**Product**
A compact guided air cylinder: it pushes, lifts or carries a tool plate along a straight line without letting it turn. We sell online to machine builders, who bolt it straight into existing machines. Units that arrive dirty inside, or don't fit, come back.

**Targets**
- Bore 40 mm; stroke 75 mm, +1.5/0; up to 500 mm/s
- At 0.5 MPa: at least 550 N out, 450 N back
- At the tool face, anywhere in the stroke: 276 N side load or 6.4 N m torque, one at a time
- Stops 28 kg at 260 mm/s, or 6.8 kg at 500 mm/s, without outside shock absorbers
- Carries 10 kg level for 10 million out-and-back cycles
- Unloaded, the plate turns 0.1° at most
- Retracted: 195 mm long, 135 mm wide, 60 mm high at most; up to 3 kg
- 6,000 a year

**Conditions**
- Filtered air, 0.1 to 1.0 MPa; proof pressure 1.5 MPa
- −10 to 60 °C

**Must fit** (mm, from the body's front face and the piston's centreline)
- Underside 27 below the centreline; retracted tool face 22 ahead of the body
- M6 screws through from the top, 50 across, 22 and 70 behind the front; M8 threads in line from below
- M6 T-slot bolts underneath, 72 apart
- Rear face: four M8, 106 x 40
- Tool face: four M8, 104 x 30
- 4 mm dowels, 50 apart, on tool face, rear face and underside (46 behind the front)
- G1/8 air ports to ISO 228-1 on top, 38 off centre, 14 and 109 behind the front; the user may connect from that side instead
- Position switches D-Y59 and D-Z73, 6.2 wide, from above or below

**Design reasoning**

**What the brief asks of the structure**

The bore gives 1,257 mm² of piston. The worst side load is 276 N at the tool face with the plate fully out. The hardest axial load is the stop: 28 kg at 260 mm/s is 0.95 J, and the moving parts bring it to about 1 J. Positions below are x, measured forwards from the body's rear face.

**Fitting three bores into 60 mm of height**

1. *One block, three bores in a row.* Stacking the cylinder above its guides would take 40 + 26 = 66 mm before any walls, over the limit. Side by side, the body is 120 wide and 54 high.

2. *Guide rods 86 mm apart, in 26 mm bushings.* The M6 through holes, 25 mm off centre, must pass between cylinder and guides. At this spacing they have 1.7 mm of metal on each side. A 28 mm bushing would leave 0.7 mm.

3. *An aluminium 6063-T6 extrusion.* Switch slots, T-slots and rough bores run the full length, so one die makes them all. Aluminium also lets the switches sense a magnet in the piston. The cylinder's thinnest wall is the 1.7 mm beside the M6 holes; at proof pressure its hoop stress is about 1.5 × 20 / 1.7 = 18 MPa.

**Carrying the side load**

4. *Ball bushings.* With the plate out, the load acts 119 mm ahead of the front bushing's centre, and the bushing centres are 38 mm apart. Each front bushing carries 138 × (119 + 38) / 38 = 570 N, or about 590 N with the slide's own weight, against a static rating of 1,180 N. Plain bushes at the same spacing would see about 2,000 N in all; at a friction of 0.15 that takes 300 N of the 628 N thrust.

5. *Bushings close together at the front.* One at each end of the body would cut the front reaction to about 340 N. But the rods would then have to reach the rear face when extended, making the unit 216.5 mm long when retracted. With a 2 mm spacer between the bushings, the stack starts at x = 41.6 and the extended rod ends at 41.5, so it still reaches through both. Retracted length is 175 mm.

6. *16 mm guide rods in hardened shaft steel.* Balls run directly on them, so the surface must be hard. Bending is 138 × 119 / 402 = 41 MPa.

7. *Piston and piston rod touch only their seals.* The guides already fix the line of travel, and more bearings would fight them. The piston has 0.2 mm of room all round and the rod 0.17 mm in its collar. I estimate that full side load moves them 0.14 and 0.07 mm, still to be tested. The rod's seat in the plate is loose, so that the rod finds its own centre.

**Stopping a load in 119 mm of body**

8. *The length budget.* Head cover to x = 10.5, bumper 4, piston 13, bumper 4, travel 75.5, collar 12: together 119 mm. The extra 0.5 mm of travel is there to keep the stroke on the plus side.

9. *Urethane bumpers on both piston faces.* Each stands 2 mm proud of the piston's hub. I estimate 0.7 mm of squeeze and 4.1 kN at 1 J. As a cross-check, 1 J plus the air's 628 N × 0.7 mm is 1.44 J, which equals ½ × 4.1 kN × 0.7 mm. With air at 1 MPa, the same stiffness gives 0.84 mm and 4.9 kN.

10. *Preload above the blow.* On the outward stop the payload pulls on the piston rod with the blow less the air's thrust, 3.6 kN at 1 MPa. The M8 centre bolt at 12 N m clamps with about 12 / (0.2 × 0.008) = 7.5 kN, and the M10 stud at 16 N m with 8 kN.

11. *Covers held by circlips.* They sit inside the body, so the rear face stays flat for mounting. At 4.9 kN the groove's shoulder carries about 30 MPa. The rear cover is 41 mm and the front one 42 mm: a 42 mm rear seat would leave only 0.5 mm between its circlip groove and the dowel slot.

12. *A 12 mm steel plate.* It leaves a 10 mm gap to the body. With 4.1 kN at the centre and the tool's screws 104 mm apart, bending at the centre counterbore is 4,100 × 104 / 4 / 624 = 171 MPa, below S235's 235 MPa. That covers a single stop. Repeated stops bend the plate both ways at this notch, so its fatigue life must be worked out before release, and a stronger steel chosen if it falls short. Aluminium would bend three times as far.

**Getting air past the guide bores**

13. *Slanted drillings.* The top ports lie over one guide bore, and the front one's flat floor leaves 1.5 mm to the bushing. A 3.7 mm drilling slants inwards from each port, at least 1.8 mm clear of the guide bore, into a pocket in the cylinder wall. At 500 mm/s the air moves at 1,257 × 500 / 10.8 = 58 m/s there. The pockets lie outside the piston seal's path, x = 16.5 to 94.6.

14. *Side ports, plugged.* The front one meets its top port directly. The rear one stands at x = 31, clear of the rear mounting thread, and a lengthwise gallery joins it to its top port. A pressed 5 mm ball closes the gallery. All four ports take the same plugs, so the user can swap sides.

**Making it, 6,000 a year**

- Body: extruded, sawn, machined, honed and hard anodised. Cylinder and bushing bores are finished in one clamping from the front, to keep them parallel.
- Plate: milled from flat bar, nickel plated.
- Guide rods and piston rod: turned, ground, hard chromed and polished. The piston rod is C45.
- Piston, covers and spacers: turned from 6061-T6.
- Guide bolts: cold headed in 23MnB4, because a standard low head is narrower and taller than this plate wants.
- Bumpers: injection moulded in TPU.
- Bought: bushings, circlips, seals, O-rings, magnet, centre bolt, plugs, ball and dust caps.

There are no cables in the unit. Switches slide into four slots, two above and two below; hoses go to an outside valve with throttles.

**Assembly and service**

1. Press in the ball; screw in the side plugs with sealant.
2. Fit the head cover with its O-ring from the rear, then its circlip.
3. Build the piston on its rod and slide it in from the front.
4. Fit the collar with its seals, then its circlip.
5. Load bushing, spacer, bushing and circlip into each guide bore.
6. Feed in each guide rod alone.
7. Upright and retracted, seat the plate and tighten the guide bolts, then the centre bolt. Plate bolts and piston take thread locker.
8. Test for leaks and travel; push in the dust caps.

For new piston and rod seals, the plate, front circlip and collar come off and the piston slides out forwards.

**Check against the brief**

- Bore: met, 40 mm. Stroke: 75.5 mm as drawn, within 75 to 76.5 mm; not shown until the length tolerances are added up.
- 500 mm/s: to be tested.
- Thrust at 0.5 MPa: 628 N out and 528 N back before friction. That leaves 78 N each way for friction, to be tested.
- Side load: met by the bushings, at half their static rating; the piston's clearance is to be tested. Torque: met; 74 N per rod puts about 310 N on each front bushing, against 1,180 N.
- Stops: to be tested, with the bumper's stiffness.
- Life with 10 kg: met nominally by the bushings, with the load's centre up to 20 mm ahead of the tool face. At the face, about 220 N on a front bushing at full reach gives 50 × (775 / 220)³ = 2,200 km, against 1,510 km asked. The plate's fatigue isn't shown. Seals, bumpers, shocks and longer tools are to be tested.
- Twist: to be tested. The limit allows 0.075 mm of play at each rod. Full torque may add about 0.11° by bending.
- Size and mass: met, 175 x 120 x 54 mm (55.6 high with dust caps) and 2.6 kg.
- Pressure and temperature: to be tested.
- Interfaces: met in size; the switches' fit and sensing are to be tested.
- Clean on arrival: caps and plugs close all ports; to be tested in the carton.
- Volume: the processes suit it; not costed.

Weak spots that stay open:

- Carrying 28 kg level, nominal bushing life is only about 110 km if all travel counts as at full reach, and an estimated 240 km over whole strokes. The buyer must say what life this load needs.
- Retracted, the guide rods stand 34 mm out of the rear face, so a machine that mounts there needs two clearance holes. Whether existing machines have them is still to be asked.
- 28 kg at 500 mm/s is a fault, not a duty: it squeezes a bumper by up to an estimated 1.8 of its 2 mm, with 6 to 9 kN. That can exceed the bolts' preload and bend the plate, so both need checking afterwards. The outside throttles must lock at the load's speed.
- A vertical load sinks without air unless the machine adds a check valve.
- The 10 mm gap can pinch a finger and needs a guard. The buyer has yet to confirm who fits this and the check valve.
- Walls go down to 0.9 mm between the front circlip groove and the switch slots, though outside the gaskets, where there is no pressure.

design.py (build123d, millimetres) builds the pieces and their assembly, and ends with product, the parts list, where each made piece names the folder of its shop programs. Its other words: bodies: what moves as one, the first standing still; joins: how the copies of a body hold; joints: a tree, each at 0 in the pose drawn; loose: taken away before the rest moves; flexible: thin and springy; stops: copies that meet at the end of a range; order: each copy with the way it comes from, and how far; show: about six seconds of the product at work; stands: false if it is held, hung or bolted down; mounted: what a wall, door or bench holds; carries: the load of its use; yearly: how many are made in a year; spec: the ratings, loads, sizes and flows of such a product; drives: what moves each axis; tools: tool points with their payload.

FILE: design.py
"""Compact guide cylinder: 40 mm bore, 75 mm stroke, two guide rods in ball bushings."""
import math

from build123d import *

# Axis
BORE, STROKE = 40, 75
TRAVEL = STROKE + 0.5  # between the bumpers, so that the stroke holds +1.5/0
ROD = 16  # piston rod and guide rods
GUIDE_Y = 43
OUT = 9.5
GAP = 10  # plate to body, retracted; it can pinch a finger, so the machine guards it
OVERALL = 175  # plate face to the guide rods' ends
EDGE, MOUTH = 0.5, 0.3  # lead-in chamfers; chamfers of small holes

# Extruded section
BODY_L, BODY_W, BODY_H = 119, 120, 54
TOP = BODY_H / 2
CORNER, DIE_R = 1.5, 0.4  # chamfers of the four long edges; least radius of the die
BAND_W, BAND_DEPTH = 18, 0.6  # shallow band along the port side
STEP_Y, STEP_DEPTH = 19, 1  # lowered band that carries the switch slots
CENTRE_W, CENTRE_DEPTH = 16, 3.5
SWITCH_Y, SWITCH_DEPTH = 12.5, 7
SWITCH_D = 6.5  # round slot behind a 4.8 mouth, for the 6.2 wide SMC D-Y59 and D-Z73 switches, or a 4 mm D-M9 in its BMG2-012 holder
CHANNEL_Y, CHANNEL_TOP, CHANNEL_FLOOR, CHANNEL_DEPTH = -40.5, 18, 8, 8
LINE_D, LINE_DEPTH = 0.8, 3.2  # fine line along the channel's inner flank
TEE_Y, TEE_NECK, TEE_HEAD = 36, 6.5, 10.5  # T-slots for M6 bolts
TEE_LIP, TEE_HEIGHT, TEE_DEPTH, TEE_LEAD = 4, 5.5, 11, 1.5
GUIDE_CORE = 22  # guide bores as extruded

# Threads as (major diameter, pitch, tap drill)
M8, M10, G18 = (8, 1.25, 6.8), (10, 1.5, 8.5), (9.728, 0.907, 8.8)
POINT = 140  # carbide drills

# Mounting faces
MOUNT_Y, MOUNT_FRONT, MOUNT_PITCH = 25, 22, 48
MOUNT_XS = (BODY_L - MOUNT_FRONT - MOUNT_PITCH, BODY_L - MOUNT_FRONT)
MOUNT_D, MOUNT_CB_D, MOUNT_CB_DEPTH = 6.6, 11, 7.5  # for ISO 4762 M6
UNDER_THREAD, UNDER_DRILL = 16, 19  # M8 from the underside
REAR_PITCH, REAR_THREAD, REAR_DRILL = (106, 40), 20, 22.5  # M8 in the rear face
ANODISE, NICKEL = 0.03, 0.01  # fitting holes are cut so much larger, and the coat closes them to H7
DOWEL_D, DOWEL_DEPTH, DOWEL_SLOT, DOWEL_Y = 4, 6, 4.5, 25  # H7 for ISO 8734 pins
DOWEL_PILOT, DOWEL_DRILL = 3.8, 6.6
DOWEL_X = sum(MOUNT_XS) / 2

# Air ways: G1/8 ports to ISO 228-1
PORT_Y, PORT_XS = 38, (10, BODY_L - 14)
PORT_THREAD, PORT_DRILL = 11, 12.5  # all four take a fitting or a DIN 906 R1/8 plug; flat floors leave a wall to the bushing bore
SIDE_PORT_Z, SIDE_PORT_XS = 18, (31, PORT_XS[1])
AIR_D = 3.7  # flat-bottomed drillings
SLANT, SLANT_Y, SLANT_L = 33, 40.6, 27  # in through each top port's mouth, under the turns that seal, down to a pocket
POCKET_D, POCKET_W, POCKET_OFF, POCKET_ANGLE = 25, 3, 16, 15  # crescents in the bore's wall, beyond the piston seal's travel
POCKET_DEPTHS = (12.5, 15.5)  # from the rear face and from the front face
CROSS_Z = 17  # the side ports' drillings meet the top ports under the turns that seal
GALLERY_Y, GALLERY_D = 33, 4.7  # joins the rear side port to the rear top port
GALLERY_L = SIDE_PORT_XS[0] + AIR_D / 2
CROSS_LS = (BODY_W / 2 - GALLERY_Y, BODY_W / 2 - PORT_Y)
BALL_D, BALL_SEAT, BALL_DEPTH, BALL_SUNK = 5, 4.93, 4, 0.3  # ball pressed 0.07 tight

# Circlips to DIN 472 as (thickness, groove diameter, groove width, lug, back, plier hole, gap)
COVER_RING = (1.75, 44.5, 1.85, 5.9, 4.1, 2.5, 7.1)
HEAD_RING = (1.75, 43.5, 1.85, 5.9, 4, 2.5, 7)
BUSH_RING = (1.2, 27.2, 1.3, 4.7, 2.8, 2, 5.3)
END_PLAY = 0.2  # behind each circlip

# Covers
HEAD_SEAT, COLLAR_SEAT = 41, 42  # H7; the rear one is smaller, which leaves a wall between its groove and the dowel holes
SEAT_PLAY, SEAT_LAND, SEAT_ANGLE = 0.08, 3.8, 30
RELIEF_D, RELIEF_DEPTH = 41.3, 16  # wider than the free piston seal, which meets metal only on the cone behind the front pocket
BORE_CUT = BORE + ANODISE  # honed to Ra 0.2; H8 once anodised
COVER_BACK = SEAT_LAND + COVER_RING[0]  # from the body's end to the face that bears on the circlip
COVER_NOSE_D = 28
GASKET_CORD, GASKET_DEPTH, GASKET_GROOVE = 1.5, 1.2, 2  # O-rings squeezed 20%
GASKET_LIP = 1.5  # between the groove and the circlip; it carries the pressure and the piston's blow
GASKET_AT = GASKET_LIP + GASKET_GROOVE / 2
HEAD_FLANGE, HEAD_FACE, HEAD_NOSE = 4, 10.5, 1.75
COLLAR_FLANGE, COLLAR_FACE, COLLAR_NOSE = 5, 12, 4
COLLAR_BORE, COLLAR_RELIEF, COLLAR_LIP = 16.35, 17, 1.5  # the rod runs clear: a full side load moves it 0.07 here
ROD_SEAL_D, ROD_SEAL_L, ROD_SEAL_GROOVE, ROD_SEAL_LIP = 21, 4, 4.5, 0.25

# Piston and bumpers
BUMPER_D, BUMPER_T, BUMPER_BEAD, BUMPER_RECESS = 34, 4, 1, 21.5  # stands 2 proud of the piston's hub
VENT_COUNT, VENT_W, VENT_DEPTH, DRAFT = 4, 2, 0.6, 2
PISTON_D = BORE - 0.4  # only its seal touches the bore: the guide rods carry the side load, which moves it 0.14 at most
PISTON_L = BODY_L - TRAVEL - HEAD_FACE - COLLAR_FACE - 2 * BUMPER_T
PISTON_LAND, PISTON_ROOT, PISTON_EDGE = 2, 32, 0.3
PISTON_SEAL_W, PISTON_SEAL_GROOVE, PISTON_SEAL_SQUEEZE, GREASE_COUNT = 2.4, 2.6, 0.6, 12
MAGNET_D, MAGNET_W, MAGNET_GROOVE, MAGNET_SPLIT = 39.2, 4, 4.2, 0.6
HUB_D, HUB_L, HUB_NECK, HUB_GROOVE = 21, 2, 19.5, 1.2  # lipped hub that a bumper snaps over
PISTON_SOCKET = 2.5  # H7 pilot for the rod
GLAND_D = 10.4  # squeezes the O-ring in the stud's relief 20%
SPANNER_R, SPANNER_D, SPANNER_DEPTH, SPANNER_POINT = 12.5, 3, 4, 118

# Plate
PLATE_W, PLATE_H, PLATE_T = 118, 44, 12
PLATE_PITCH = (104, 30)  # M8 for the tool
GUIDE_SEAT_D, GUIDE_SEAT = ROD + 2 * NICKEL, 2  # 16 H7 once plated
GUIDE_HOLE, GUIDE_CB = 11, 21
CENTRE_SEAT_D, CENTRE_SEAT, CENTRE_HOLE, CENTRE_CB = 16.3, 1, 9, 18  # loose, so that the piston rod aligns
PLATE_CB_DEPTH = 5.5

# Rods, drawn as ground; the polished chrome, Ra 0.2, brings them to 16 g6 and 16 f7
GUIDE_D, PISTON_ROD_D = ROD - 0.04, ROD - 0.07
GUIDE_L = OVERALL - PLATE_T + GUIDE_SEAT
GUIDE_THREAD, GUIDE_DRILL = 18, 22
PISTON_X = HEAD_FACE + BUMPER_T  # the piston's rear face, retracted
ROD_X = PISTON_X + PISTON_L + HUB_L - PISTON_SOCKET  # the rod's shoulder, retracted
PISTON_ROD_L = BODY_L + GAP + CENTRE_SEAT - ROD_X
ROD_THREAD, ROD_DRILL, ROD_LEAD = 14, 17.5, 1
STUD_L, STUD_RELIEF_D, STUD_RELIEF, STUD_RELIEF_R, STUD_EDGE = 14, 8, 2.5, 1, 1.1
FLATS, FLATS_L = 14, 7  # for a 14 mm spanner; they run out in a ramp that the rod seal slips over

# Bolts and plugs
GUIDE_BOLT_L, GUIDE_HEAD_D, GUIDE_KEY, GUIDE_SOCKET = 18, 19, 6, 3.2
HEAD_H, HEAD_R, NECK_R = 5, 0.4, 0.5
POINTING = 0.7  # chamfer at a bolt's tip, in pitches
CENTRE_BOLT_L, CENTRE_HEAD_D, CENTRE_KEY, CENTRE_SOCKET = 16, 13, 5, 3.8  # DIN 7984 M8
PLUG_L, PLUG_KEY, PLUG_SOCKET = 8, 5, 4  # DIN 906 R1/8

# Ball bushings, as far apart as the extended guide rods still fill them
BUSH_D, BUSH_L, BUSH_LAND = 26, 36, 2
BUSH_SEAT = BUSH_D + 0.04  # 26 H7 once anodised
SPACER_D, SPACER_BORE, SPACER_L, SPACER_EDGE = BUSH_D - 0.1, 22, 2, 0.3
BUSH_DEPTH = BUSH_LAND + BUSH_RING[0] + END_PLAY + 2 * BUSH_L + SPACER_L

# Dust caps
CAP_D, CAP_RIM, CAP_MOUTH = 12.7, 1.6, 7.8
CAP_L, CAP_BORE, CAP_FLOOR, CAP_RIB_D = 6, 7, 0.8, 9.6

LOW = (Align.CENTER, Align.CENTER, Align.MIN)
SIDES = (1, -1)


def tan(degrees):
    return math.tan(math.radians(degrees))


def half_section(points):
    """A face through (radius, height) points, ready to revolve about Z."""
    with BuildSketch(Plane.XZ) as section:
        Polygon(*points, align=None)
    return section.sketch


def hole(*steps, mouth=0, point=POINT):
    """A stepped hole down from z = 0: steps of (diameter, depth), a chamfered mouth and the last drill's point."""
    points, above = [(0, 0)], mouth
    if mouth:
        points.append((steps[0][0] / 2 + mouth, 0))
    for diameter, depth in steps:
        points += [(diameter / 2, -above), (diameter / 2, -depth)]
        above = depth
    points.append((0, -above - (steps[-1][0] / 2 / tan(point / 2) if point < 180 else 0)))
    with BuildPart(mode=Mode.PRIVATE) as cutter:
        revolve(half_section(points), Axis.Z)
    return cutter.part


def tapped(thread, depth, drilled, point=POINT):
    return hole((thread[0], depth), (thread[2], drilled), mouth=MOUTH, point=point)


def dowel_pair(coat):
    """A reamed hole at -x and a slot at +x, down from z = 0."""
    with BuildPart(mode=Mode.PRIVATE) as cutter:
        with Locations((-DOWEL_Y, 0)):
            add(hole((DOWEL_D + coat, DOWEL_DEPTH), (DOWEL_PILOT, DOWEL_DRILL), mouth=MOUTH))
        with BuildSketch():
            with Locations((DOWEL_Y, 0)):
                SlotOverall(DOWEL_SLOT, DOWEL_D + coat)
        extrude(amount=-DOWEL_DEPTH)
        with BuildSketch(Plane.XY.offset(-MOUTH)):  # lead-in
            with Locations((DOWEL_Y, 0)):
                SlotOverall(DOWEL_SLOT, DOWEL_D + coat)
        extrude(amount=MOUTH, taper=-45)
    return cutter.part


def body_section():
    """The extrusion's outline, y across and z up from the piston's axis."""
    with BuildSketch(mode=Mode.PRIVATE) as section:
        Rectangle(BODY_W, BODY_H)
        chamfer(section.vertices(), CORNER)
        with Locations(Location((BODY_W / 2, 0), 90)):
            Trapezoid(BAND_W + 2 * BAND_DEPTH, BAND_DEPTH, 45, align=(Align.CENTER, Align.MIN), mode=Mode.SUBTRACT)
        with Locations(*[(0, side * TOP) for side in SIDES]):
            Rectangle(2 * STEP_Y, 2 * STEP_DEPTH, mode=Mode.SUBTRACT)
            Rectangle(CENTRE_W, 2 * CENTRE_DEPTH, mode=Mode.SUBTRACT)
        with GridLocations(2 * SWITCH_Y, 2 * (TOP - SWITCH_DEPTH) + SWITCH_D, 2, 2):
            Circle(SWITCH_D / 2, mode=Mode.SUBTRACT)
        with Locations((CHANNEL_Y, TOP)):
            Polygon((-CHANNEL_TOP / 2, 0), (-CHANNEL_FLOOR / 2, -CHANNEL_DEPTH), (CHANNEL_FLOOR / 2, -CHANNEL_DEPTH), (CHANNEL_TOP / 2, 0), align=None, mode=Mode.SUBTRACT)
        with Locations(*[(side * TEE_Y, -TOP) for side in SIDES]):
            Rectangle(TEE_NECK, 2 * TEE_DEPTH, mode=Mode.SUBTRACT)
            Trapezoid(TEE_NECK + 2 * TEE_LEAD, TEE_LEAD, 45, align=(Align.CENTER, Align.MIN), mode=Mode.SUBTRACT)
            with Locations((0, TEE_LIP + TEE_HEIGHT / 2)):
                Rectangle(TEE_HEAD, TEE_HEIGHT, mode=Mode.SUBTRACT)
        fillet(section.vertices(), DIE_R)
        with Locations((CHANNEL_Y + CHANNEL_TOP / 2 - LINE_DEPTH * (CHANNEL_TOP - CHANNEL_FLOOR) / 2 / CHANNEL_DEPTH, TOP - LINE_DEPTH)):
            Circle(LINE_D / 2, mode=Mode.SUBTRACT)
    return section.sketch


def seat_step(seat, flange):
    """A cover's seat as (diameter as cut, depth at which it turns into its cone)."""
    return seat + ANODISE, COVER_BACK + flange + END_PLAY - (ANODISE + SEAT_PLAY) / 2 / tan(SEAT_ANGLE)


REAR_STEPS = [seat_step(HEAD_SEAT, HEAD_FLANGE)]
FRONT_STEPS = [seat_step(COLLAR_SEAT, COLLAR_FLANGE), (RELIEF_D, RELIEF_DEPTH)]


def cover_seat(ring, steps):
    """Lead-in, circlip groove, and steps of (diameter, depth) that each end in a cone, down from z = 0."""
    r, groove = steps[0][0] / 2, ring[1] / 2
    points = [(0, 0), (r + EDGE, 0), (r, -EDGE / tan(SEAT_ANGLE)), (r, -SEAT_LAND), (groove, -SEAT_LAND), (groove, -SEAT_LAND - ring[2]), (r, -SEAT_LAND - ring[2])]
    for (diameter, depth), (below, _) in zip(steps, [*steps[1:], (BORE_CUT, BODY_L)]):
        points += [(diameter / 2, -depth), (below / 2, -depth - (diameter - below) / 2 / tan(SEAT_ANGLE))]
    with BuildPart(mode=Mode.PRIVATE) as cutter:
        revolve(half_section([*points, (0, points[-1][1])]), Axis.Z)
    return cutter.part


def make_body():
    """Origin: the piston's axis at the rear face. The edges of both ends are deburred."""
    rear = Plane((0, 0, 0), x_dir=(0, 1, 0), z_dir=(-1, 0, 0))
    front = Plane.YZ.offset(BODY_L)
    top = Plane.XY.offset(TOP)
    under = Plane((0, 0, -TOP), x_dir=(0, 1, 0), z_dir=(0, 0, -1))
    side = Plane((0, BODY_W / 2, SIDE_PORT_Z), x_dir=(1, 0, 0), z_dir=(0, 1, 0))
    with BuildPart() as body:
        with BuildSketch(Plane.YZ):
            add(body_section())
            Circle(BORE_CUT / 2, mode=Mode.SUBTRACT)
            with GridLocations(2 * GUIDE_Y, 0, 2, 1):
                Circle(GUIDE_CORE / 2, mode=Mode.SUBTRACT)
        extrude(amount=BODY_L)
        with Locations(front):  # collar seat and relief; H7 bushing bores with their circlip grooves
            add(cover_seat(COVER_RING, FRONT_STEPS), mode=Mode.SUBTRACT)
            with GridLocations(2 * GUIDE_Y, 0, 2, 1):
                add(hole((BUSH_SEAT, BUSH_LAND), (BUSH_RING[1], BUSH_LAND + BUSH_RING[2]), (BUSH_SEAT, BUSH_DEPTH), mouth=EDGE, point=180), mode=Mode.SUBTRACT)
        with Locations(rear):  # head cover seat, mounting threads, dowels, and the gallery with its ball's seat
            add(cover_seat(HEAD_RING, REAR_STEPS), mode=Mode.SUBTRACT)
            add(dowel_pair(ANODISE), mode=Mode.SUBTRACT)
            with GridLocations(*REAR_PITCH, 2, 2):
                add(tapped(M8, REAR_THREAD, REAR_DRILL), mode=Mode.SUBTRACT)
            with Locations((GALLERY_Y, -CROSS_Z)):
                add(hole((BALL_SEAT, BALL_DEPTH), (GALLERY_D, GALLERY_L), mouth=MOUTH), mode=Mode.SUBTRACT)
        with Locations(top):  # mounting holes and ports
            with Locations(*[(x, s * MOUNT_Y) for x in MOUNT_XS for s in SIDES]):
                add(hole((MOUNT_CB_D, MOUNT_CB_DEPTH), (MOUNT_D, BODY_H), mouth=MOUTH), mode=Mode.SUBTRACT)
            with Locations(*[(x, PORT_Y) for x in PORT_XS]):
                add(tapped(G18, PORT_THREAD, PORT_DRILL, point=180), mode=Mode.SUBTRACT)
            with Locations(*[Location((x, SLANT_Y, 0), (-SLANT, 0, 0)) for x in PORT_XS]):  # slanted drillings
                add(hole((AIR_D, SLANT_L), point=180), mode=Mode.SUBTRACT)
        with Locations(under):  # mounting threads and dowels
            with Locations(*[(s * MOUNT_Y, x) for x in MOUNT_XS for s in SIDES]):
                add(tapped(M8, UNDER_THREAD, UNDER_DRILL), mode=Mode.SUBTRACT)
            with Locations((0, DOWEL_X)):
                add(dowel_pair(ANODISE), mode=Mode.SUBTRACT)
        with Locations(side):  # side ports and their cross drillings
            for x, length in zip(SIDE_PORT_XS, CROSS_LS):
                with Locations((x, 0)):
                    add(tapped(G18, PORT_THREAD, PORT_DRILL, point=180), mode=Mode.SUBTRACT)
                with Locations((x, SIDE_PORT_Z - CROSS_Z)):
                    add(hole((AIR_D, length), point=180), mode=Mode.SUBTRACT)
        with BuildSketch(Plane.YZ.offset(POCKET_DEPTHS[0] - POCKET_W), front.offset(-POCKET_DEPTHS[1])):  # air pockets
            with PolarLocations(POCKET_OFF, 1, POCKET_ANGLE):
                Circle(POCKET_D / 2)
        extrude(amount=POCKET_W, mode=Mode.SUBTRACT)
    return body.part


def make_plate():
    """Origin: the middle of the rear face; the tool face is at z = PLATE_T."""
    with BuildPart() as plate:
        Box(PLATE_W, PLATE_H, PLATE_T, align=LOW)
        chamfer(plate.edges().filter_by(Axis.Z), EDGE)
        chamfer(plate.edges().group_by(Axis.Z)[0] + plate.edges().group_by(Axis.Z)[-1], MOUTH)
        with Locations(Plane.XY.offset(PLATE_T)):
            add(hole((CENTRE_CB, PLATE_CB_DEPTH), (CENTRE_HOLE, PLATE_T), mouth=MOUTH), mode=Mode.SUBTRACT)
            add(dowel_pair(NICKEL), mode=Mode.SUBTRACT)
            with GridLocations(2 * GUIDE_Y, 0, 2, 1):
                add(hole((GUIDE_CB, PLATE_CB_DEPTH), (GUIDE_HOLE, PLATE_T), mouth=MOUTH), mode=Mode.SUBTRACT)
            with GridLocations(*PLATE_PITCH, 2, 2):
                add(hole((M8[0], PLATE_T), mouth=MOUTH), mode=Mode.SUBTRACT)
        with Locations(Rotation(180, 0, 0)):  # rod seats
            add(hole((CENTRE_SEAT_D, CENTRE_SEAT), mouth=MOUTH, point=180), mode=Mode.SUBTRACT)
            with GridLocations(2 * GUIDE_Y, 0, 2, 1):
                add(hole((GUIDE_SEAT_D, GUIDE_SEAT), mouth=MOUTH, point=180), mode=Mode.SUBTRACT)
            with GridLocations(*PLATE_PITCH, 2, 2):
                add(hole((M8[0], EDGE), mouth=MOUTH, point=180), mode=Mode.SUBTRACT)
    return plate.part


def make_guide_rod():
    """Origin: the free end, whose lead-in parts the bushings' seals and balls; the tapped end, ground square, is at z = GUIDE_L."""
    r = GUIDE_D / 2
    with BuildPart() as rod:
        revolve(half_section([(0, 0), (r - ROD_LEAD * tan(SEAT_ANGLE), 0), (r, ROD_LEAD), (r, GUIDE_L - EDGE), (r - EDGE, GUIDE_L), (0, GUIDE_L)]), Axis.Z)
        with Locations((0, 0, GUIDE_L)):
            add(tapped(M10, GUIDE_THREAD, GUIDE_DRILL), mode=Mode.SUBTRACT)
    return rod.part


def make_piston_rod():
    """Origin: the shoulder that seats in the piston."""
    r, stud = PISTON_ROD_D / 2, M10[0] / 2
    with BuildPart() as rod:
        revolve(half_section([(0, -STUD_L), (stud - STUD_EDGE, -STUD_L), (stud, STUD_EDGE - STUD_L), (stud, 0), (r - PISTON_EDGE, 0), (r, PISTON_EDGE),
                              (r, PISTON_ROD_L - ROD_LEAD), (r - ROD_LEAD * tan(SEAT_ANGLE), PISTON_ROD_L), (0, PISTON_ROD_L)]), Axis.Z)
        with BuildSketch(Plane.XZ):  # thread relief with round roots, which seats the piston's O-ring
            with Locations((STUD_RELIEF_D / 2, 0)):
                RectangleRounded(ROD, STUD_RELIEF, STUD_RELIEF_R, align=(Align.MIN, Align.MAX))
        revolve(axis=Axis.Z, mode=Mode.SUBTRACT)
        with Locations((0, 0, PISTON_ROD_L)):
            add(tapped(M8, ROD_THREAD, ROD_DRILL), mode=Mode.SUBTRACT)
        with BuildSketch(Plane.XZ):  # spanner flats
            with Locations((FLATS / 2, PISTON_ROD_L)):
                Polygon((0, 0), (0, -FLATS_L), (ROD - FLATS, -FLATS_L - (ROD - FLATS) / tan(SEAT_ANGLE)), (ROD - FLATS, 0), align=None)
            mirror(about=Plane.YZ)
        extrude(amount=r, both=True, mode=Mode.SUBTRACT)
    return rod.part


def make_piston():
    """Origin: the middle of the rear face, under the bumper. It is screwed onto the rod's stud, and an O-ring shuts the way along the thread."""
    with BuildPart() as piston:
        Cylinder(PISTON_D / 2, PISTON_L, align=LOW)
        chamfer(piston.edges().filter_by(GeomType.CIRCLE), PISTON_EDGE)
        with BuildSketch(Plane.XZ):  # grooves for seal and magnet
            with Locations((PISTON_ROOT / 2, PISTON_LAND)):
                Rectangle(BORE, PISTON_SEAL_GROOVE, align=Align.MIN)
            with Locations((PISTON_ROOT / 2, PISTON_L - PISTON_LAND - MAGNET_GROOVE)):
                Rectangle(BORE, MAGNET_GROOVE, align=Align.MIN)
        revolve(axis=Axis.Z, mode=Mode.SUBTRACT)
        with BuildSketch(Plane.XZ):  # lipped hubs for the bumpers
            with Locations((0, PISTON_L)):
                Polygon((0, 0), (HUB_NECK / 2, 0), (HUB_NECK / 2, HUB_GROOVE), (HUB_D / 2, HUB_GROOVE), (HUB_D / 2, HUB_L - EDGE), (HUB_D / 2 - EDGE, HUB_L), (0, HUB_L), align=None)
            mirror(about=Plane.XZ.offset(-PISTON_L / 2))
        revolve(axis=Axis.Z)
        with Locations((0, 0, PISTON_L + HUB_L)):
            add(hole((ROD, PISTON_SOCKET), mouth=PISTON_EDGE, point=180), mode=Mode.SUBTRACT)
            with Locations((0, 0, -PISTON_SOCKET)):
                add(hole((GLAND_D, STUD_RELIEF), (M10[0], PISTON_L + 2 * HUB_L), mouth=PISTON_EDGE), mode=Mode.SUBTRACT)
        with Locations(Rotation(180, 0, 0)):
            with Locations((0, 0, HUB_L)):
                add(hole((M10[0], EDGE), mouth=PISTON_EDGE, point=180), mode=Mode.SUBTRACT)
            with PolarLocations(SPANNER_R, 2):  # for a pin spanner
                add(hole((SPANNER_D, SPANNER_DEPTH), point=SPANNER_POINT), mode=Mode.SUBTRACT)
    return piston.part


def cover_outline(seat, flange, face, nose):
    """A cover's (radius, height) from its nose to its inner face; z = 0 bears on the circlip."""
    r, root, tip = (seat - SEAT_PLAY) / 2, seat / 2 - GASKET_DEPTH, COVER_NOSE_D / 2
    groove, inner = GASKET_LIP, face - COVER_BACK
    return [(0, -nose), (tip - EDGE, -nose), (tip, EDGE - nose), (tip, 0), (r, 0), (r, groove), (root, groove), (root, groove + GASKET_GROOVE), (r, groove + GASKET_GROOVE),
            (r, flange), (r - (inner - flange) * tan(SEAT_ANGLE), inner), (0, inner)]


def make_head_cover():
    with BuildPart() as cover:
        revolve(half_section(cover_outline(HEAD_SEAT, HEAD_FLANGE, HEAD_FACE, HEAD_NOSE)), Axis.Z)
    return cover.part


def make_collar():
    with BuildPart() as collar:
        revolve(half_section(cover_outline(COLLAR_SEAT, COLLAR_FLANGE, COLLAR_FACE, COLLAR_NOSE)), Axis.Z)
        with Locations((0, 0, COLLAR_FACE - COVER_BACK)):  # lip, rod seal groove and the rod's passage
            add(hole((COLLAR_RELIEF, COLLAR_LIP), (ROD_SEAL_D, COLLAR_LIP + ROD_SEAL_GROOVE), (COLLAR_BORE, COLLAR_FACE), mouth=EDGE), mode=Mode.SUBTRACT)
        with Locations(Location((0, 0, -COLLAR_NOSE), (180, 0, 0))):
            add(hole((COLLAR_BORE, EDGE), mouth=MOUTH, point=180), mode=Mode.SUBTRACT)
    return collar.part


def make_spacer():
    with BuildPart() as spacer:
        Cylinder(SPACER_D / 2, SPACER_L, align=LOW)
        chamfer(spacer.edges().filter_by(GeomType.CIRCLE), SPACER_EDGE)
        Hole(SPACER_BORE / 2)
    return spacer.part


def make_bumper():
    """Origin: the face that lies on the piston. The bead snaps behind the hub's lip."""
    lean = tan(DRAFT)
    with BuildPart() as bumper:
        revolve(half_section([(HUB_NECK / 2, 0), (BUMPER_D / 2, 0), (BUMPER_D / 2 - BUMPER_T * lean, BUMPER_T), (BUMPER_RECESS / 2 + (BUMPER_T - BUMPER_BEAD) * lean, BUMPER_T),
                              (BUMPER_RECESS / 2, BUMPER_BEAD), (HUB_NECK / 2, BUMPER_BEAD)]), Axis.Z)
        with Locations((0, 0, BUMPER_T)):  # vents let the air under the whole face
            with PolarLocations(BUMPER_D / 2, VENT_COUNT, 45):
                Box(BUMPER_D / 2, VENT_W, 2 * VENT_DEPTH, mode=Mode.SUBTRACT)
    return bumper.part


def roll_blank(thread):
    return thread[0] - 0.65 * thread[1]


def socket_bolt(thread, length, head, key, socket):
    """Origin: under the head; the shank points to -z."""
    with BuildPart() as bolt:
        Cylinder(head / 2, HEAD_H, align=LOW)
        fillet(bolt.edges().filter_by(GeomType.CIRCLE), HEAD_R)
        with Locations((0, 0, -length)):
            Cylinder(thread[0] / 2, length, align=LOW)
        chamfer(bolt.edges().group_by(Axis.Z)[0], POINTING * thread[1])
        with BuildSketch():  # the thread is rolled to one pitch short of the head
            Circle(thread[0])
            Circle(roll_blank(thread) / 2, mode=Mode.SUBTRACT)
        extrude(amount=-thread[1], mode=Mode.SUBTRACT)
        fillet(bolt.edges().filter_by(GeomType.CIRCLE).filter_by_position(Axis.Z, -0.01, 0.01).sort_by(SortBy.RADIUS)[0], NECK_R)
        with BuildSketch(Plane.XY.offset(HEAD_H)):
            RegularPolygon(key / 2, 6, major_radius=False)
        extrude(amount=-socket, mode=Mode.SUBTRACT)
    return bolt.part


def make_guide_bolt():
    return socket_bolt(M10, GUIDE_BOLT_L, GUIDE_HEAD_D, GUIDE_KEY, GUIDE_SOCKET)


def make_centre_bolt():
    return socket_bolt(M8, CENTRE_BOLT_L, CENTRE_HEAD_D, CENTRE_KEY, CENTRE_SOCKET)


def make_ball_bushing():
    """Steel sleeve with two ring grooves and an end seal sunk in each face."""
    span, groove, root, seal_d, seal_sunk, play = 24.9, 1.3, 24.9, 22, 0.8, 0.04
    with BuildPart() as bush:
        Cylinder(BUSH_D / 2, BUSH_L, align=LOW)
        chamfer(bush.edges().filter_by(GeomType.CIRCLE), EDGE)
        with Locations((0, 0, (BUSH_L - span) / 2), (0, 0, (BUSH_L + span) / 2 - groove)):
            Cylinder(BUSH_D, groove, align=LOW, mode=Mode.SUBTRACT)
            Cylinder(root / 2, groove, align=LOW)
        with Locations((0, 0, 0), (0, 0, BUSH_L - seal_sunk)):
            Cylinder(seal_d / 2, seal_sunk, align=LOW, mode=Mode.SUBTRACT)
        Hole((ROD + play) / 2)
    return bush.part


def circlip(thickness, groove, _, lug, back, plier, gap):
    """A bore circlip as it sits in its groove, with its gap toward -y."""
    outer = groove / 2
    reach, across = outer - lug + plier, gap / 2 + plier
    turn = math.asin(across / reach)
    with BuildPart() as ring:
        with BuildSketch() as flat:
            Circle(outer + back)
            with Locations((0, -0.2 * back)):  # the ring thins toward its lugs
                Circle(outer - 0.8 * back, mode=Mode.SUBTRACT)
            with Locations(Rotation(0, 0, math.degrees(turn))):
                with Locations((-gap / 4, -outer)):
                    Rectangle(2 * plier + gap / 2, 2 * lug)
            mirror(about=Plane.YZ)
            Circle(outer, mode=Mode.INTERSECT)
            Rectangle(gap, 2 * outer, align=(Align.CENTER, Align.MAX), mode=Mode.SUBTRACT)
            fillet(flat.vertices(), 0.2 * back)
            with Locations(*[(side * across, -reach * math.cos(turn)) for side in SIDES]):
                Circle(plier / 2, mode=Mode.SUBTRACT)
        extrude(amount=thickness)
    return ring.part


def make_cover_ring():
    return circlip(*COVER_RING)


def make_head_ring():
    return circlip(*HEAD_RING)


def make_bushing_ring():
    return circlip(*BUSH_RING)


def o_ring(bore):
    with BuildPart() as gasket:
        Torus((bore + GASKET_CORD) / 2, GASKET_CORD / 2)
    return gasket.part


def make_cover_gasket():
    return o_ring(COLLAR_SEAT - 2 * GASKET_CORD)


def make_head_gasket():
    return o_ring(HEAD_SEAT - 2 * GASKET_CORD)


def make_piston_gasket():
    return o_ring(STUD_RELIEF_D)


def make_piston_seal():
    """Drawn free: a narrow ring with a round crown, and grease pockets in its flanks."""
    crown, foot, shoulder, pocket = 1.5, 1.1, 3.3, 6
    root, tip = PISTON_ROOT / 2, BORE / 2 + PISTON_SEAL_SQUEEZE
    with BuildPart() as seal:
        with BuildSketch(Plane.XZ):
            with Locations((root, 0)):
                Rectangle(shoulder, PISTON_SEAL_W, align=(Align.MIN, Align.CENTER))
            with Locations((tip - crown, 0)):
                SlotOverall(2 * crown, crown)
        revolve(axis=Axis.Z)
        with Locations(*[(0, 0, side * (crown + PISTON_SEAL_W) / 2) for side in SIDES]):
            with PolarLocations(root + foot + shoulder / 2, GREASE_COUNT):
                Box(shoulder, pocket, PISTON_SEAL_W, mode=Mode.SUBTRACT)
    return seal.part


def make_rod_seal():
    """Drawn free: the heel lies on z = 0 and the lips open toward the pressure."""
    inner, outer, heel, lip, notch = ROD / 2, ROD_SEAL_D / 2, 0.1, 0.6, 0.6 * ROD_SEAL_L
    with BuildPart() as seal:
        revolve(half_section([(inner + heel, 0), (outer - heel, 0), (outer - heel, notch), (outer + ROD_SEAL_LIP, ROD_SEAL_L), (outer + ROD_SEAL_LIP - lip, ROD_SEAL_L), ((inner + outer) / 2, notch),
                              (inner - ROD_SEAL_LIP + lip, ROD_SEAL_L), (inner - ROD_SEAL_LIP, ROD_SEAL_L), (inner + heel, notch)]), Axis.Z)
    return seal.part


def make_magnet():
    """A split, flexible ring that springs into the piston's groove."""
    with BuildPart() as magnet:
        Cylinder(MAGNET_D / 2, MAGNET_W, align=LOW)
        Hole(PISTON_ROOT / 2)
        Box(MAGNET_D, MAGNET_SPLIT, MAGNET_W, align=(Align.MIN, Align.CENTER, Align.MIN), mode=Mode.SUBTRACT)
    return magnet.part


def make_port_plug():
    """Origin: the outer end, flush with the body."""
    with BuildPart() as plug:
        with Locations((0, 0, -PLUG_L)):
            Cylinder(G18[0] / 2, PLUG_L, align=LOW)  # the 1:16 thread at its gauge diameter
        chamfer(plug.edges().filter_by(GeomType.CIRCLE), 0.6 * G18[1])
        with BuildSketch():
            RegularPolygon(PLUG_KEY / 2, 6, major_radius=False)
        extrude(amount=-PLUG_SOCKET, mode=Mode.SUBTRACT)
    return plug.part


def make_passage_ball():
    with BuildPart() as ball:
        Sphere(BALL_D / 2)
    return ball.part


def make_dust_cap():
    """Origin: under the rim. The shank's ribs click into the port's thread."""
    shank = G18[2] / 2
    with BuildPart() as cap:
        revolve(half_section([(0, -CAP_L), (shank - EDGE, -CAP_L), (shank, 2 * EDGE - CAP_L), (shank, 0), (CAP_D / 2, 0), (CAP_D / 2, CAP_RIM),
                              (CAP_MOUTH / 2, CAP_RIM), (CAP_BORE / 2, CAP_FLOOR - CAP_L), (0, CAP_FLOOR - CAP_L)]), Axis.Z)
        fillet(cap.edges().group_by(Axis.Z)[-1], HEAD_R)
        with BuildSketch(Plane.XZ):
            with Locations(*[(0, -2 * G18[1] * k) for k in (1, 2)]):
                Polygon((shank, -G18[1] / 2), (CAP_RIB_D / 2, 0), (shank, G18[1] / 2), align=None)
        revolve(axis=Axis.Z)
    return cap.part


def forward(x, y=0, z=0):
    """A place off the piston's axis, with the piece's z toward the plate and its x across the body."""
    return Location(Plane((x, y, TOP + z), x_dir=(0, 1, 0), z_dir=(1, 0, 0)))


def backward(x, y=0):
    return Location(Plane((x, y, TOP), x_dir=(0, 1, 0), z_dir=(-1, 0, 0)))


PLATE_X = BODY_L + GAP + OUT
PISTON_AT = PISTON_X + OUT
COLLAR_AT = BODY_L - COVER_BACK
BUSH_X = BODY_L - BUSH_DEPTH
BOLT_X = PLATE_X + PLATE_T - PLATE_CB_DEPTH
GUIDES = [side * GUIDE_Y for side in SIDES]

if __name__ == "__main__":
    guide_rod, guide_bolt, bushing, spacer, bumper = make_guide_rod(), make_guide_bolt(), make_ball_bushing(), make_spacer(), make_bumper()
    bushing_ring, port_plug, dust_cap = make_bushing_ring(), make_port_plug(), make_dust_cap()
    assembly = Compound(children=[
        Pos(0, 0, TOP) * make_body(),  # Body-1
        forward(BALL_SUNK + BALL_D / 2, GALLERY_Y, CROSS_Z) * make_passage_ball(),  # Passage ball-1
        *[Location((x, BODY_W / 2, TOP + SIDE_PORT_Z), (-90, 0, 0)) * port_plug for x in SIDE_PORT_XS],  # Port plug
        *[Pos(x, PORT_Y, BODY_H) * dust_cap for x in PORT_XS],  # Dust cap
        forward(COVER_BACK) * make_head_cover(),  # Head cover-1
        forward(COVER_BACK + GASKET_AT) * make_head_gasket(),  # Head gasket-1
        forward(SEAT_LAND) * make_head_ring(),  # Head ring-1
        backward(COLLAR_AT) * make_collar(),  # Collar-1
        backward(COLLAR_AT - GASKET_AT) * make_cover_gasket(),  # Cover gasket-1
        backward(BODY_L - COLLAR_FACE + COLLAR_LIP + ROD_SEAL_GROOVE) * make_rod_seal(),  # Rod seal-1
        forward(COLLAR_AT) * make_cover_ring(),  # Cover ring-1
        *[forward(x, y) * bushing for x in (BUSH_X, BUSH_X + BUSH_L + SPACER_L) for y in GUIDES],  # Ball bushing
        *[forward(BUSH_X + BUSH_L, y) * spacer for y in GUIDES],  # Spacer
        *[forward(BODY_L - BUSH_LAND - BUSH_RING[0], y) * bushing_ring for y in GUIDES],  # Bushing ring
        forward(PISTON_AT) * make_piston(),  # Piston-1
        forward(ROD_X + OUT - STUD_RELIEF / 2) * make_piston_gasket(),  # Piston gasket-1
        forward(PISTON_AT + PISTON_LAND + PISTON_SEAL_GROOVE / 2) * make_piston_seal(),  # Piston seal-1
        forward(PISTON_AT + PISTON_L - PISTON_LAND - (MAGNET_GROOVE + MAGNET_W) / 2) * make_magnet(),  # Magnet-1
        backward(PISTON_AT) * bumper,  # Bumper-1
        forward(PISTON_AT + PISTON_L) * bumper,  # Bumper-2
        forward(ROD_X + OUT) * make_piston_rod(),  # Piston rod-1
        forward(PLATE_X) * make_plate(),  # Plate-1
        *[forward(PLATE_X + GUIDE_SEAT - GUIDE_L, y) * guide_rod for y in GUIDES],  # Guide rod
        *[forward(BOLT_X, y) * guide_bolt for y in GUIDES],  # Guide bolt
        forward(BOLT_X) * make_centre_bolt(),  # Centre bolt-1
    ])


def thread(size, male, start, end):
    return {"male": male, "d": size[0], "pitch": size[1], "from": [0, 0, start], "to": [0, 0, end]}


def thrust(megapascals):
    return round(megapascals * math.pi * BORE ** 2 / 4)


FRONT, REAR, UP = [1, 0, 0], [-1, 0, 0], [0, 0, 1]
# The most that the plate may take, one or the other. The side load puts 590 N on each front bushing, half its static rating of 1180 N.
# Carried level through every stroke, the bushings last 4600 km with 10 kg and 240 km with the whole payload; a load that is lifted upright doesn't bear on them.
SIDE_LOAD, TORQUE = 276, 6.4  # N and N m
# Payload and speed are separate limits. The bumpers are rated for 1 J at each stroke's end, which squeezes them 0.7:
# the throttles are set to 260 mm/s for 28 kg, and 500 mm/s is for 6.8 kg or less; more needs outside shock absorbers.
# A stray stroke with both at once, 3.65 J, squeezes a bumper 1.8 at most, and the hub still clears the cover.
PAYLOAD, SPEED, STOP_FORCE = 28, 500, 4100  # kg, mm/s, and N through the piston rod at the rated 1 J
product = {
    "name": "Compact guide cylinder, 40 mm bore, 75 mm stroke, ball bushings",
    "yearly": 6000,
    "pieces": {
        "Body": {"folder": "body", "material": "aluminium 6063-T6", "finish": "satin anodised aluminium"},
        "Plate": {"folder": "plate", "material": "mild steel S235", "finish": "nickel steel"},
        "Guide rod": {"folder": "guide_rod", "material": "hardened shaft steel", "finish": "chrome", "threads": [thread(M10, False, GUIDE_L, GUIDE_L - GUIDE_THREAD)]},
        "Piston rod": {"folder": "piston_rod", "material": "steel C45", "finish": "chrome",
                       "threads": [thread(M10, True, -STUD_RELIEF, -STUD_L), thread(M8, False, PISTON_ROD_L, PISTON_ROD_L - ROD_THREAD)]},
        "Piston": {"folder": "piston", "material": "aluminium 6061-T6", "finish": "aluminium", "threads": [thread(M10, False, PISTON_L + HUB_L - PISTON_SOCKET - STUD_RELIEF, -HUB_L)]},
        "Collar": {"folder": "collar", "material": "aluminium 6061-T6", "finish": "satin anodised aluminium"},
        "Head cover": {"folder": "head_cover", "material": "aluminium 6061-T6", "finish": "aluminium"},
        "Spacer": {"folder": "spacer", "material": "aluminium 6061-T6", "finish": "aluminium"},
        "Guide bolt": {"folder": "guide_bolt", "material": "bolt steel 23MnB4", "finish": "nickel steel", "threads": [thread(M10, True, -M10[1], -GUIDE_BOLT_L)]},
        "Bumper": {"folder": "bumper", "material": "TPU", "finish": "#d8b060 plastic"},
        "Centre bolt": {"bought": "low head socket screw DIN 7984 M8x16, 8.8", "material": "bolt steel 23MnB4", "finish": "nickel steel", "grams": 10,
                        "threads": [thread(M8, True, -M8[1], -CENTRE_BOLT_L)]},
        "Ball bushing": {"bought": "linear ball bush LME16UU 16 x 26 x 36, sealed, 775 N", "material": "bearing steel", "finish": "ground steel", "grams": 60},
        "Cover ring": {"bought": "bore circlip DIN 472 42 x 1.75, groove 44.5 x 1.85", "material": "spring steel", "finish": "blackened spring steel", "grams": 5.4, "flexible": True},
        "Head ring": {"bought": "bore circlip DIN 472 41 x 1.75, groove 43.5 x 1.85", "material": "spring steel", "finish": "blackened spring steel", "grams": 5.3, "flexible": True},
        "Bushing ring": {"bought": "bore circlip DIN 472 26 x 1.2, groove 27.2 x 1.3", "material": "spring steel", "finish": "blackened spring steel", "grams": 1.6, "flexible": True},
        "Cover gasket": {"bought": "ORING 39x1.5", "material": "rubber NBR", "finish": "black rubber"},
        "Head gasket": {"bought": "ORING 38x1.5", "material": "rubber NBR", "finish": "black rubber"},
        "Piston gasket": {"bought": "ORING 8x1.5", "material": "rubber NBR", "finish": "black rubber"},
        "Piston seal": {"bought": "pneumatic piston seal 40 x 32 x 2.4, double-acting, NBR", "material": "rubber NBR", "finish": "black rubber", "grams": 1.2},
        "Rod seal": {"bought": "pneumatic rod seal 16 x 21 x 4, NBR u-cup", "material": "rubber NBR", "finish": "black rubber", "grams": 0.6},
        "Magnet": {"bought": "split piston magnet ring for 40 bore, rubber-bonded ferrite", "material": "rubber NBR", "finish": "dark brown rubber", "grams": 5.8},
        "Port plug": {"bought": "taper screw plug DIN906 R1/8, steel, hexagon socket 5", "material": "mild steel S235", "finish": "nickel steel", "grams": 3.6,
                      "threads": [{**thread(G18, True, 0, -PLUG_L), "taper": "1:16"}]},
        "Passage ball": {"bought": "BALL 5"},
        "Dust cap": {"bought": "push-in dust cap for G1/8 ports", "material": "LDPE", "finish": "#b02a35 plastic", "grams": 0.3},
    },
    "bodies": {
        "body": ["Body-1"],
        "slide": ["Piston-1", "Piston gasket-1", "Piston seal-1", "Magnet-1", "Bumper-1", "Bumper-2", "Piston rod-1", "Plate-1", "Guide rod-1", "Guide rod-2", "Guide bolt-1", "Guide bolt-2", "Centre bolt-1"],
        "rear cap": ["Dust cap-1"],
        "front cap": ["Dust cap-2"],
    },
    # The guide bolts (16 N m), centre bolt (12 N m) and piston (16 N m) take thread locker, and the port plugs sealant; they stand as plain threads
    "joins": [["Passage ball-1", "Body-1", "press"], ["Bumper-1", "Piston-1", "snap"], ["Bumper-2", "Piston-1", "snap"],
              *[[ring, "Body-1", "snap"] for ring in ("Head ring-1", "Cover ring-1", "Bushing ring-1", "Bushing ring-2")]],
    "joints": [{"name": "stroke", "type": "slide", "on": "body", "moves": "slide", "at": [BODY_L, 0, TOP], "axis": FRONT, "range": [-OUT, TRAVEL - OUT]},
               # The dust caps only stick in the ports, and are pulled out before the air lines go on.
               *[{"name": cap, "type": "slide", "on": "body", "moves": cap, "at": [x, PORT_Y, BODY_H], "axis": UP, "range": [0, 2 * CAP_L], "loose": True}
                 for cap, x in zip(("rear cap", "front cap"), PORT_XS)]],
    "stops": [{"joint": "stroke", "at": -OUT, "between": ["Bumper-1", "Head cover-1"]},
              {"joint": "stroke", "at": TRAVEL - OUT, "between": ["Bumper-2", "Collar-1"]}],
    # Supply: filtered air, 0.1 to 1 MPa, from an outside 5/2 valve. The rear port extends the plate and the front port retracts it.
    # There are no electrics: the piston's magnet works D-Y59 or D-Z73 switches, which the user slides into the slots and jacks against their lips with the switch's own screw.
    # The forces are those of extending at 0.5 and 1 MPa; retracting, the rod's area leaves 528 and 1056 N
    "drives": [{"joint": "stroke", "by": ["Body-1", "Piston-1"], "rated": thrust(0.5), "peak": thrust(1), "speed": SPEED, "brake": False}],
    "tools": [{"on": "Plate-1", "at": [PLATE_X + PLATE_T, 0, TOP], "payload_kg": PAYLOAD}],
    "carries": [{"on": ["Plate-1"], "newtons": SIDE_LOAD}],
    "stands": False, "mounted": ["Body-1"],
    "order": [
        {"put": ["Body-1"]},
        {"put": ["Passage ball-1"], "from": REAR, "travel": 10},
        {"put": ["Port plug-1", "Port plug-2"], "from": [0, 1, 0], "travel": 12},
        {"group": "head cover", "steps": [{"put": ["Head cover-1"]}, {"put": ["Head gasket-1"], "from": FRONT, "travel": 10}]},
        {"put": ["@head cover"], "from": REAR, "travel": 20},
        {"put": ["Head ring-1"], "from": REAR, "travel": 15},
        {"group": "piston", "steps": [
            {"put": ["Piston rod-1"]},
            {"put": ["Piston gasket-1"], "from": REAR, "travel": 18},
            {"put": ["Piston-1"], "from": REAR, "travel": 25},
            {"put": ["Magnet-1"], "from": REAR, "travel": 20},
            {"put": ["Piston seal-1"], "from": REAR, "travel": 12},
            {"put": ["Bumper-1"], "from": REAR, "travel": 10},
            {"put": ["Bumper-2"], "from": FRONT, "travel": 115}]},
        {"put": ["@piston"], "from": FRONT, "travel": 110},
        {"group": "collar", "steps": [
            {"put": ["Collar-1"]},
            {"put": ["Rod seal-1"], "from": REAR, "travel": 12},
            {"put": ["Cover gasket-1"], "from": REAR, "travel": 12}]},
        {"put": ["@collar"], "from": FRONT, "travel": 45},
        {"put": ["Cover ring-1"], "from": FRONT, "travel": 35},
        {"put": ["Ball bushing-1", "Ball bushing-2"], "from": FRONT, "travel": 85},
        {"put": ["Spacer-1", "Spacer-2"], "from": FRONT, "travel": 50},
        {"put": ["Ball bushing-3", "Ball bushing-4"], "from": FRONT, "travel": 45},
        {"put": ["Bushing ring-1", "Bushing ring-2"], "from": FRONT, "travel": 12},
        # Each guide rod goes into its bushings alone, and they hold it parallel while the plate is bolted on, upright and fully retracted.
        # A brass collet on the rod's rear overhang keeps it from turning until its end face grips in the seat.
        {"put": ["Guide rod-1"], "from": FRONT, "travel": 170},
        {"put": ["Guide rod-2"], "from": FRONT, "travel": 170},
        {"put": ["Plate-1"], "from": FRONT, "travel": 10},
        {"put": ["Guide bolt-1", "Guide bolt-2"], "from": FRONT, "travel": 30},
        {"put": ["Centre bolt-1"], "from": FRONT, "travel": 30},
        {"put": ["Dust cap-1", "Dust cap-2"], "from": UP, "travel": 12},
    ],
    "show": [{"move": {"rear cap": 2 * CAP_L, "front cap": 2 * CAP_L}, "seconds": 0.6}, {"move": {"stroke": -OUT}, "seconds": 0.4},
             {"move": {"stroke": TRAVEL - OUT}, "seconds": 1.4}, {"move": {"stroke": -OUT}, "seconds": 1.4},
             {"move": {"stroke": TRAVEL - OUT}, "seconds": 1}, {"move": {"stroke": 0}, "seconds": 1},
             {"move": {"rear cap": 0, "front cap": 0}, "seconds": 0.5}],
    "spec": {
        "size": [OVERALL, BODY_W, None], "grams": 2600,
        "mates": [["Body-1", "G1/8"], ["Body-1", "M8"], ["Plate-1", "M8"]],
        "loads": [{"in": "Body-1", "bar": 15}, {"on": "Plate-1", "newtons": thrust(1), "way": REAR, "at": [PLATE_X + PLATE_T, 0, TOP]},
                  {"on": "Plate-1", "newtons": STOP_FORCE, "way": FRONT, "at": [PLATE_X + PLATE_T, 0, TOP]},
                  {"on": "Plate-1", "newtons": round(TORQUE / GUIDE_Y * 1000), "way": [0, 0, -1], "at": [PLATE_X + PLATE_T, GUIDE_Y, TOP]}],
        "work": [{"drive": "stroke", "by": "fluid", "out": "stroke", "travel": TRAVEL, "newtons": thrust(0.5), "rated": thrust(1)}],
        # Each way ends in its chamber, and the air leaves again by the port that it came in by
        "flows": [{"of": "air", "bar": 10, "in": [x, PORT_Y, BODY_H - PORT_THREAD], "out": [room, 0, TOP + 18], "bore": 3} for x, room in zip(PORT_XS, (HEAD_FACE + 1, BODY_L - COLLAR_FACE - 1))],
    },
}
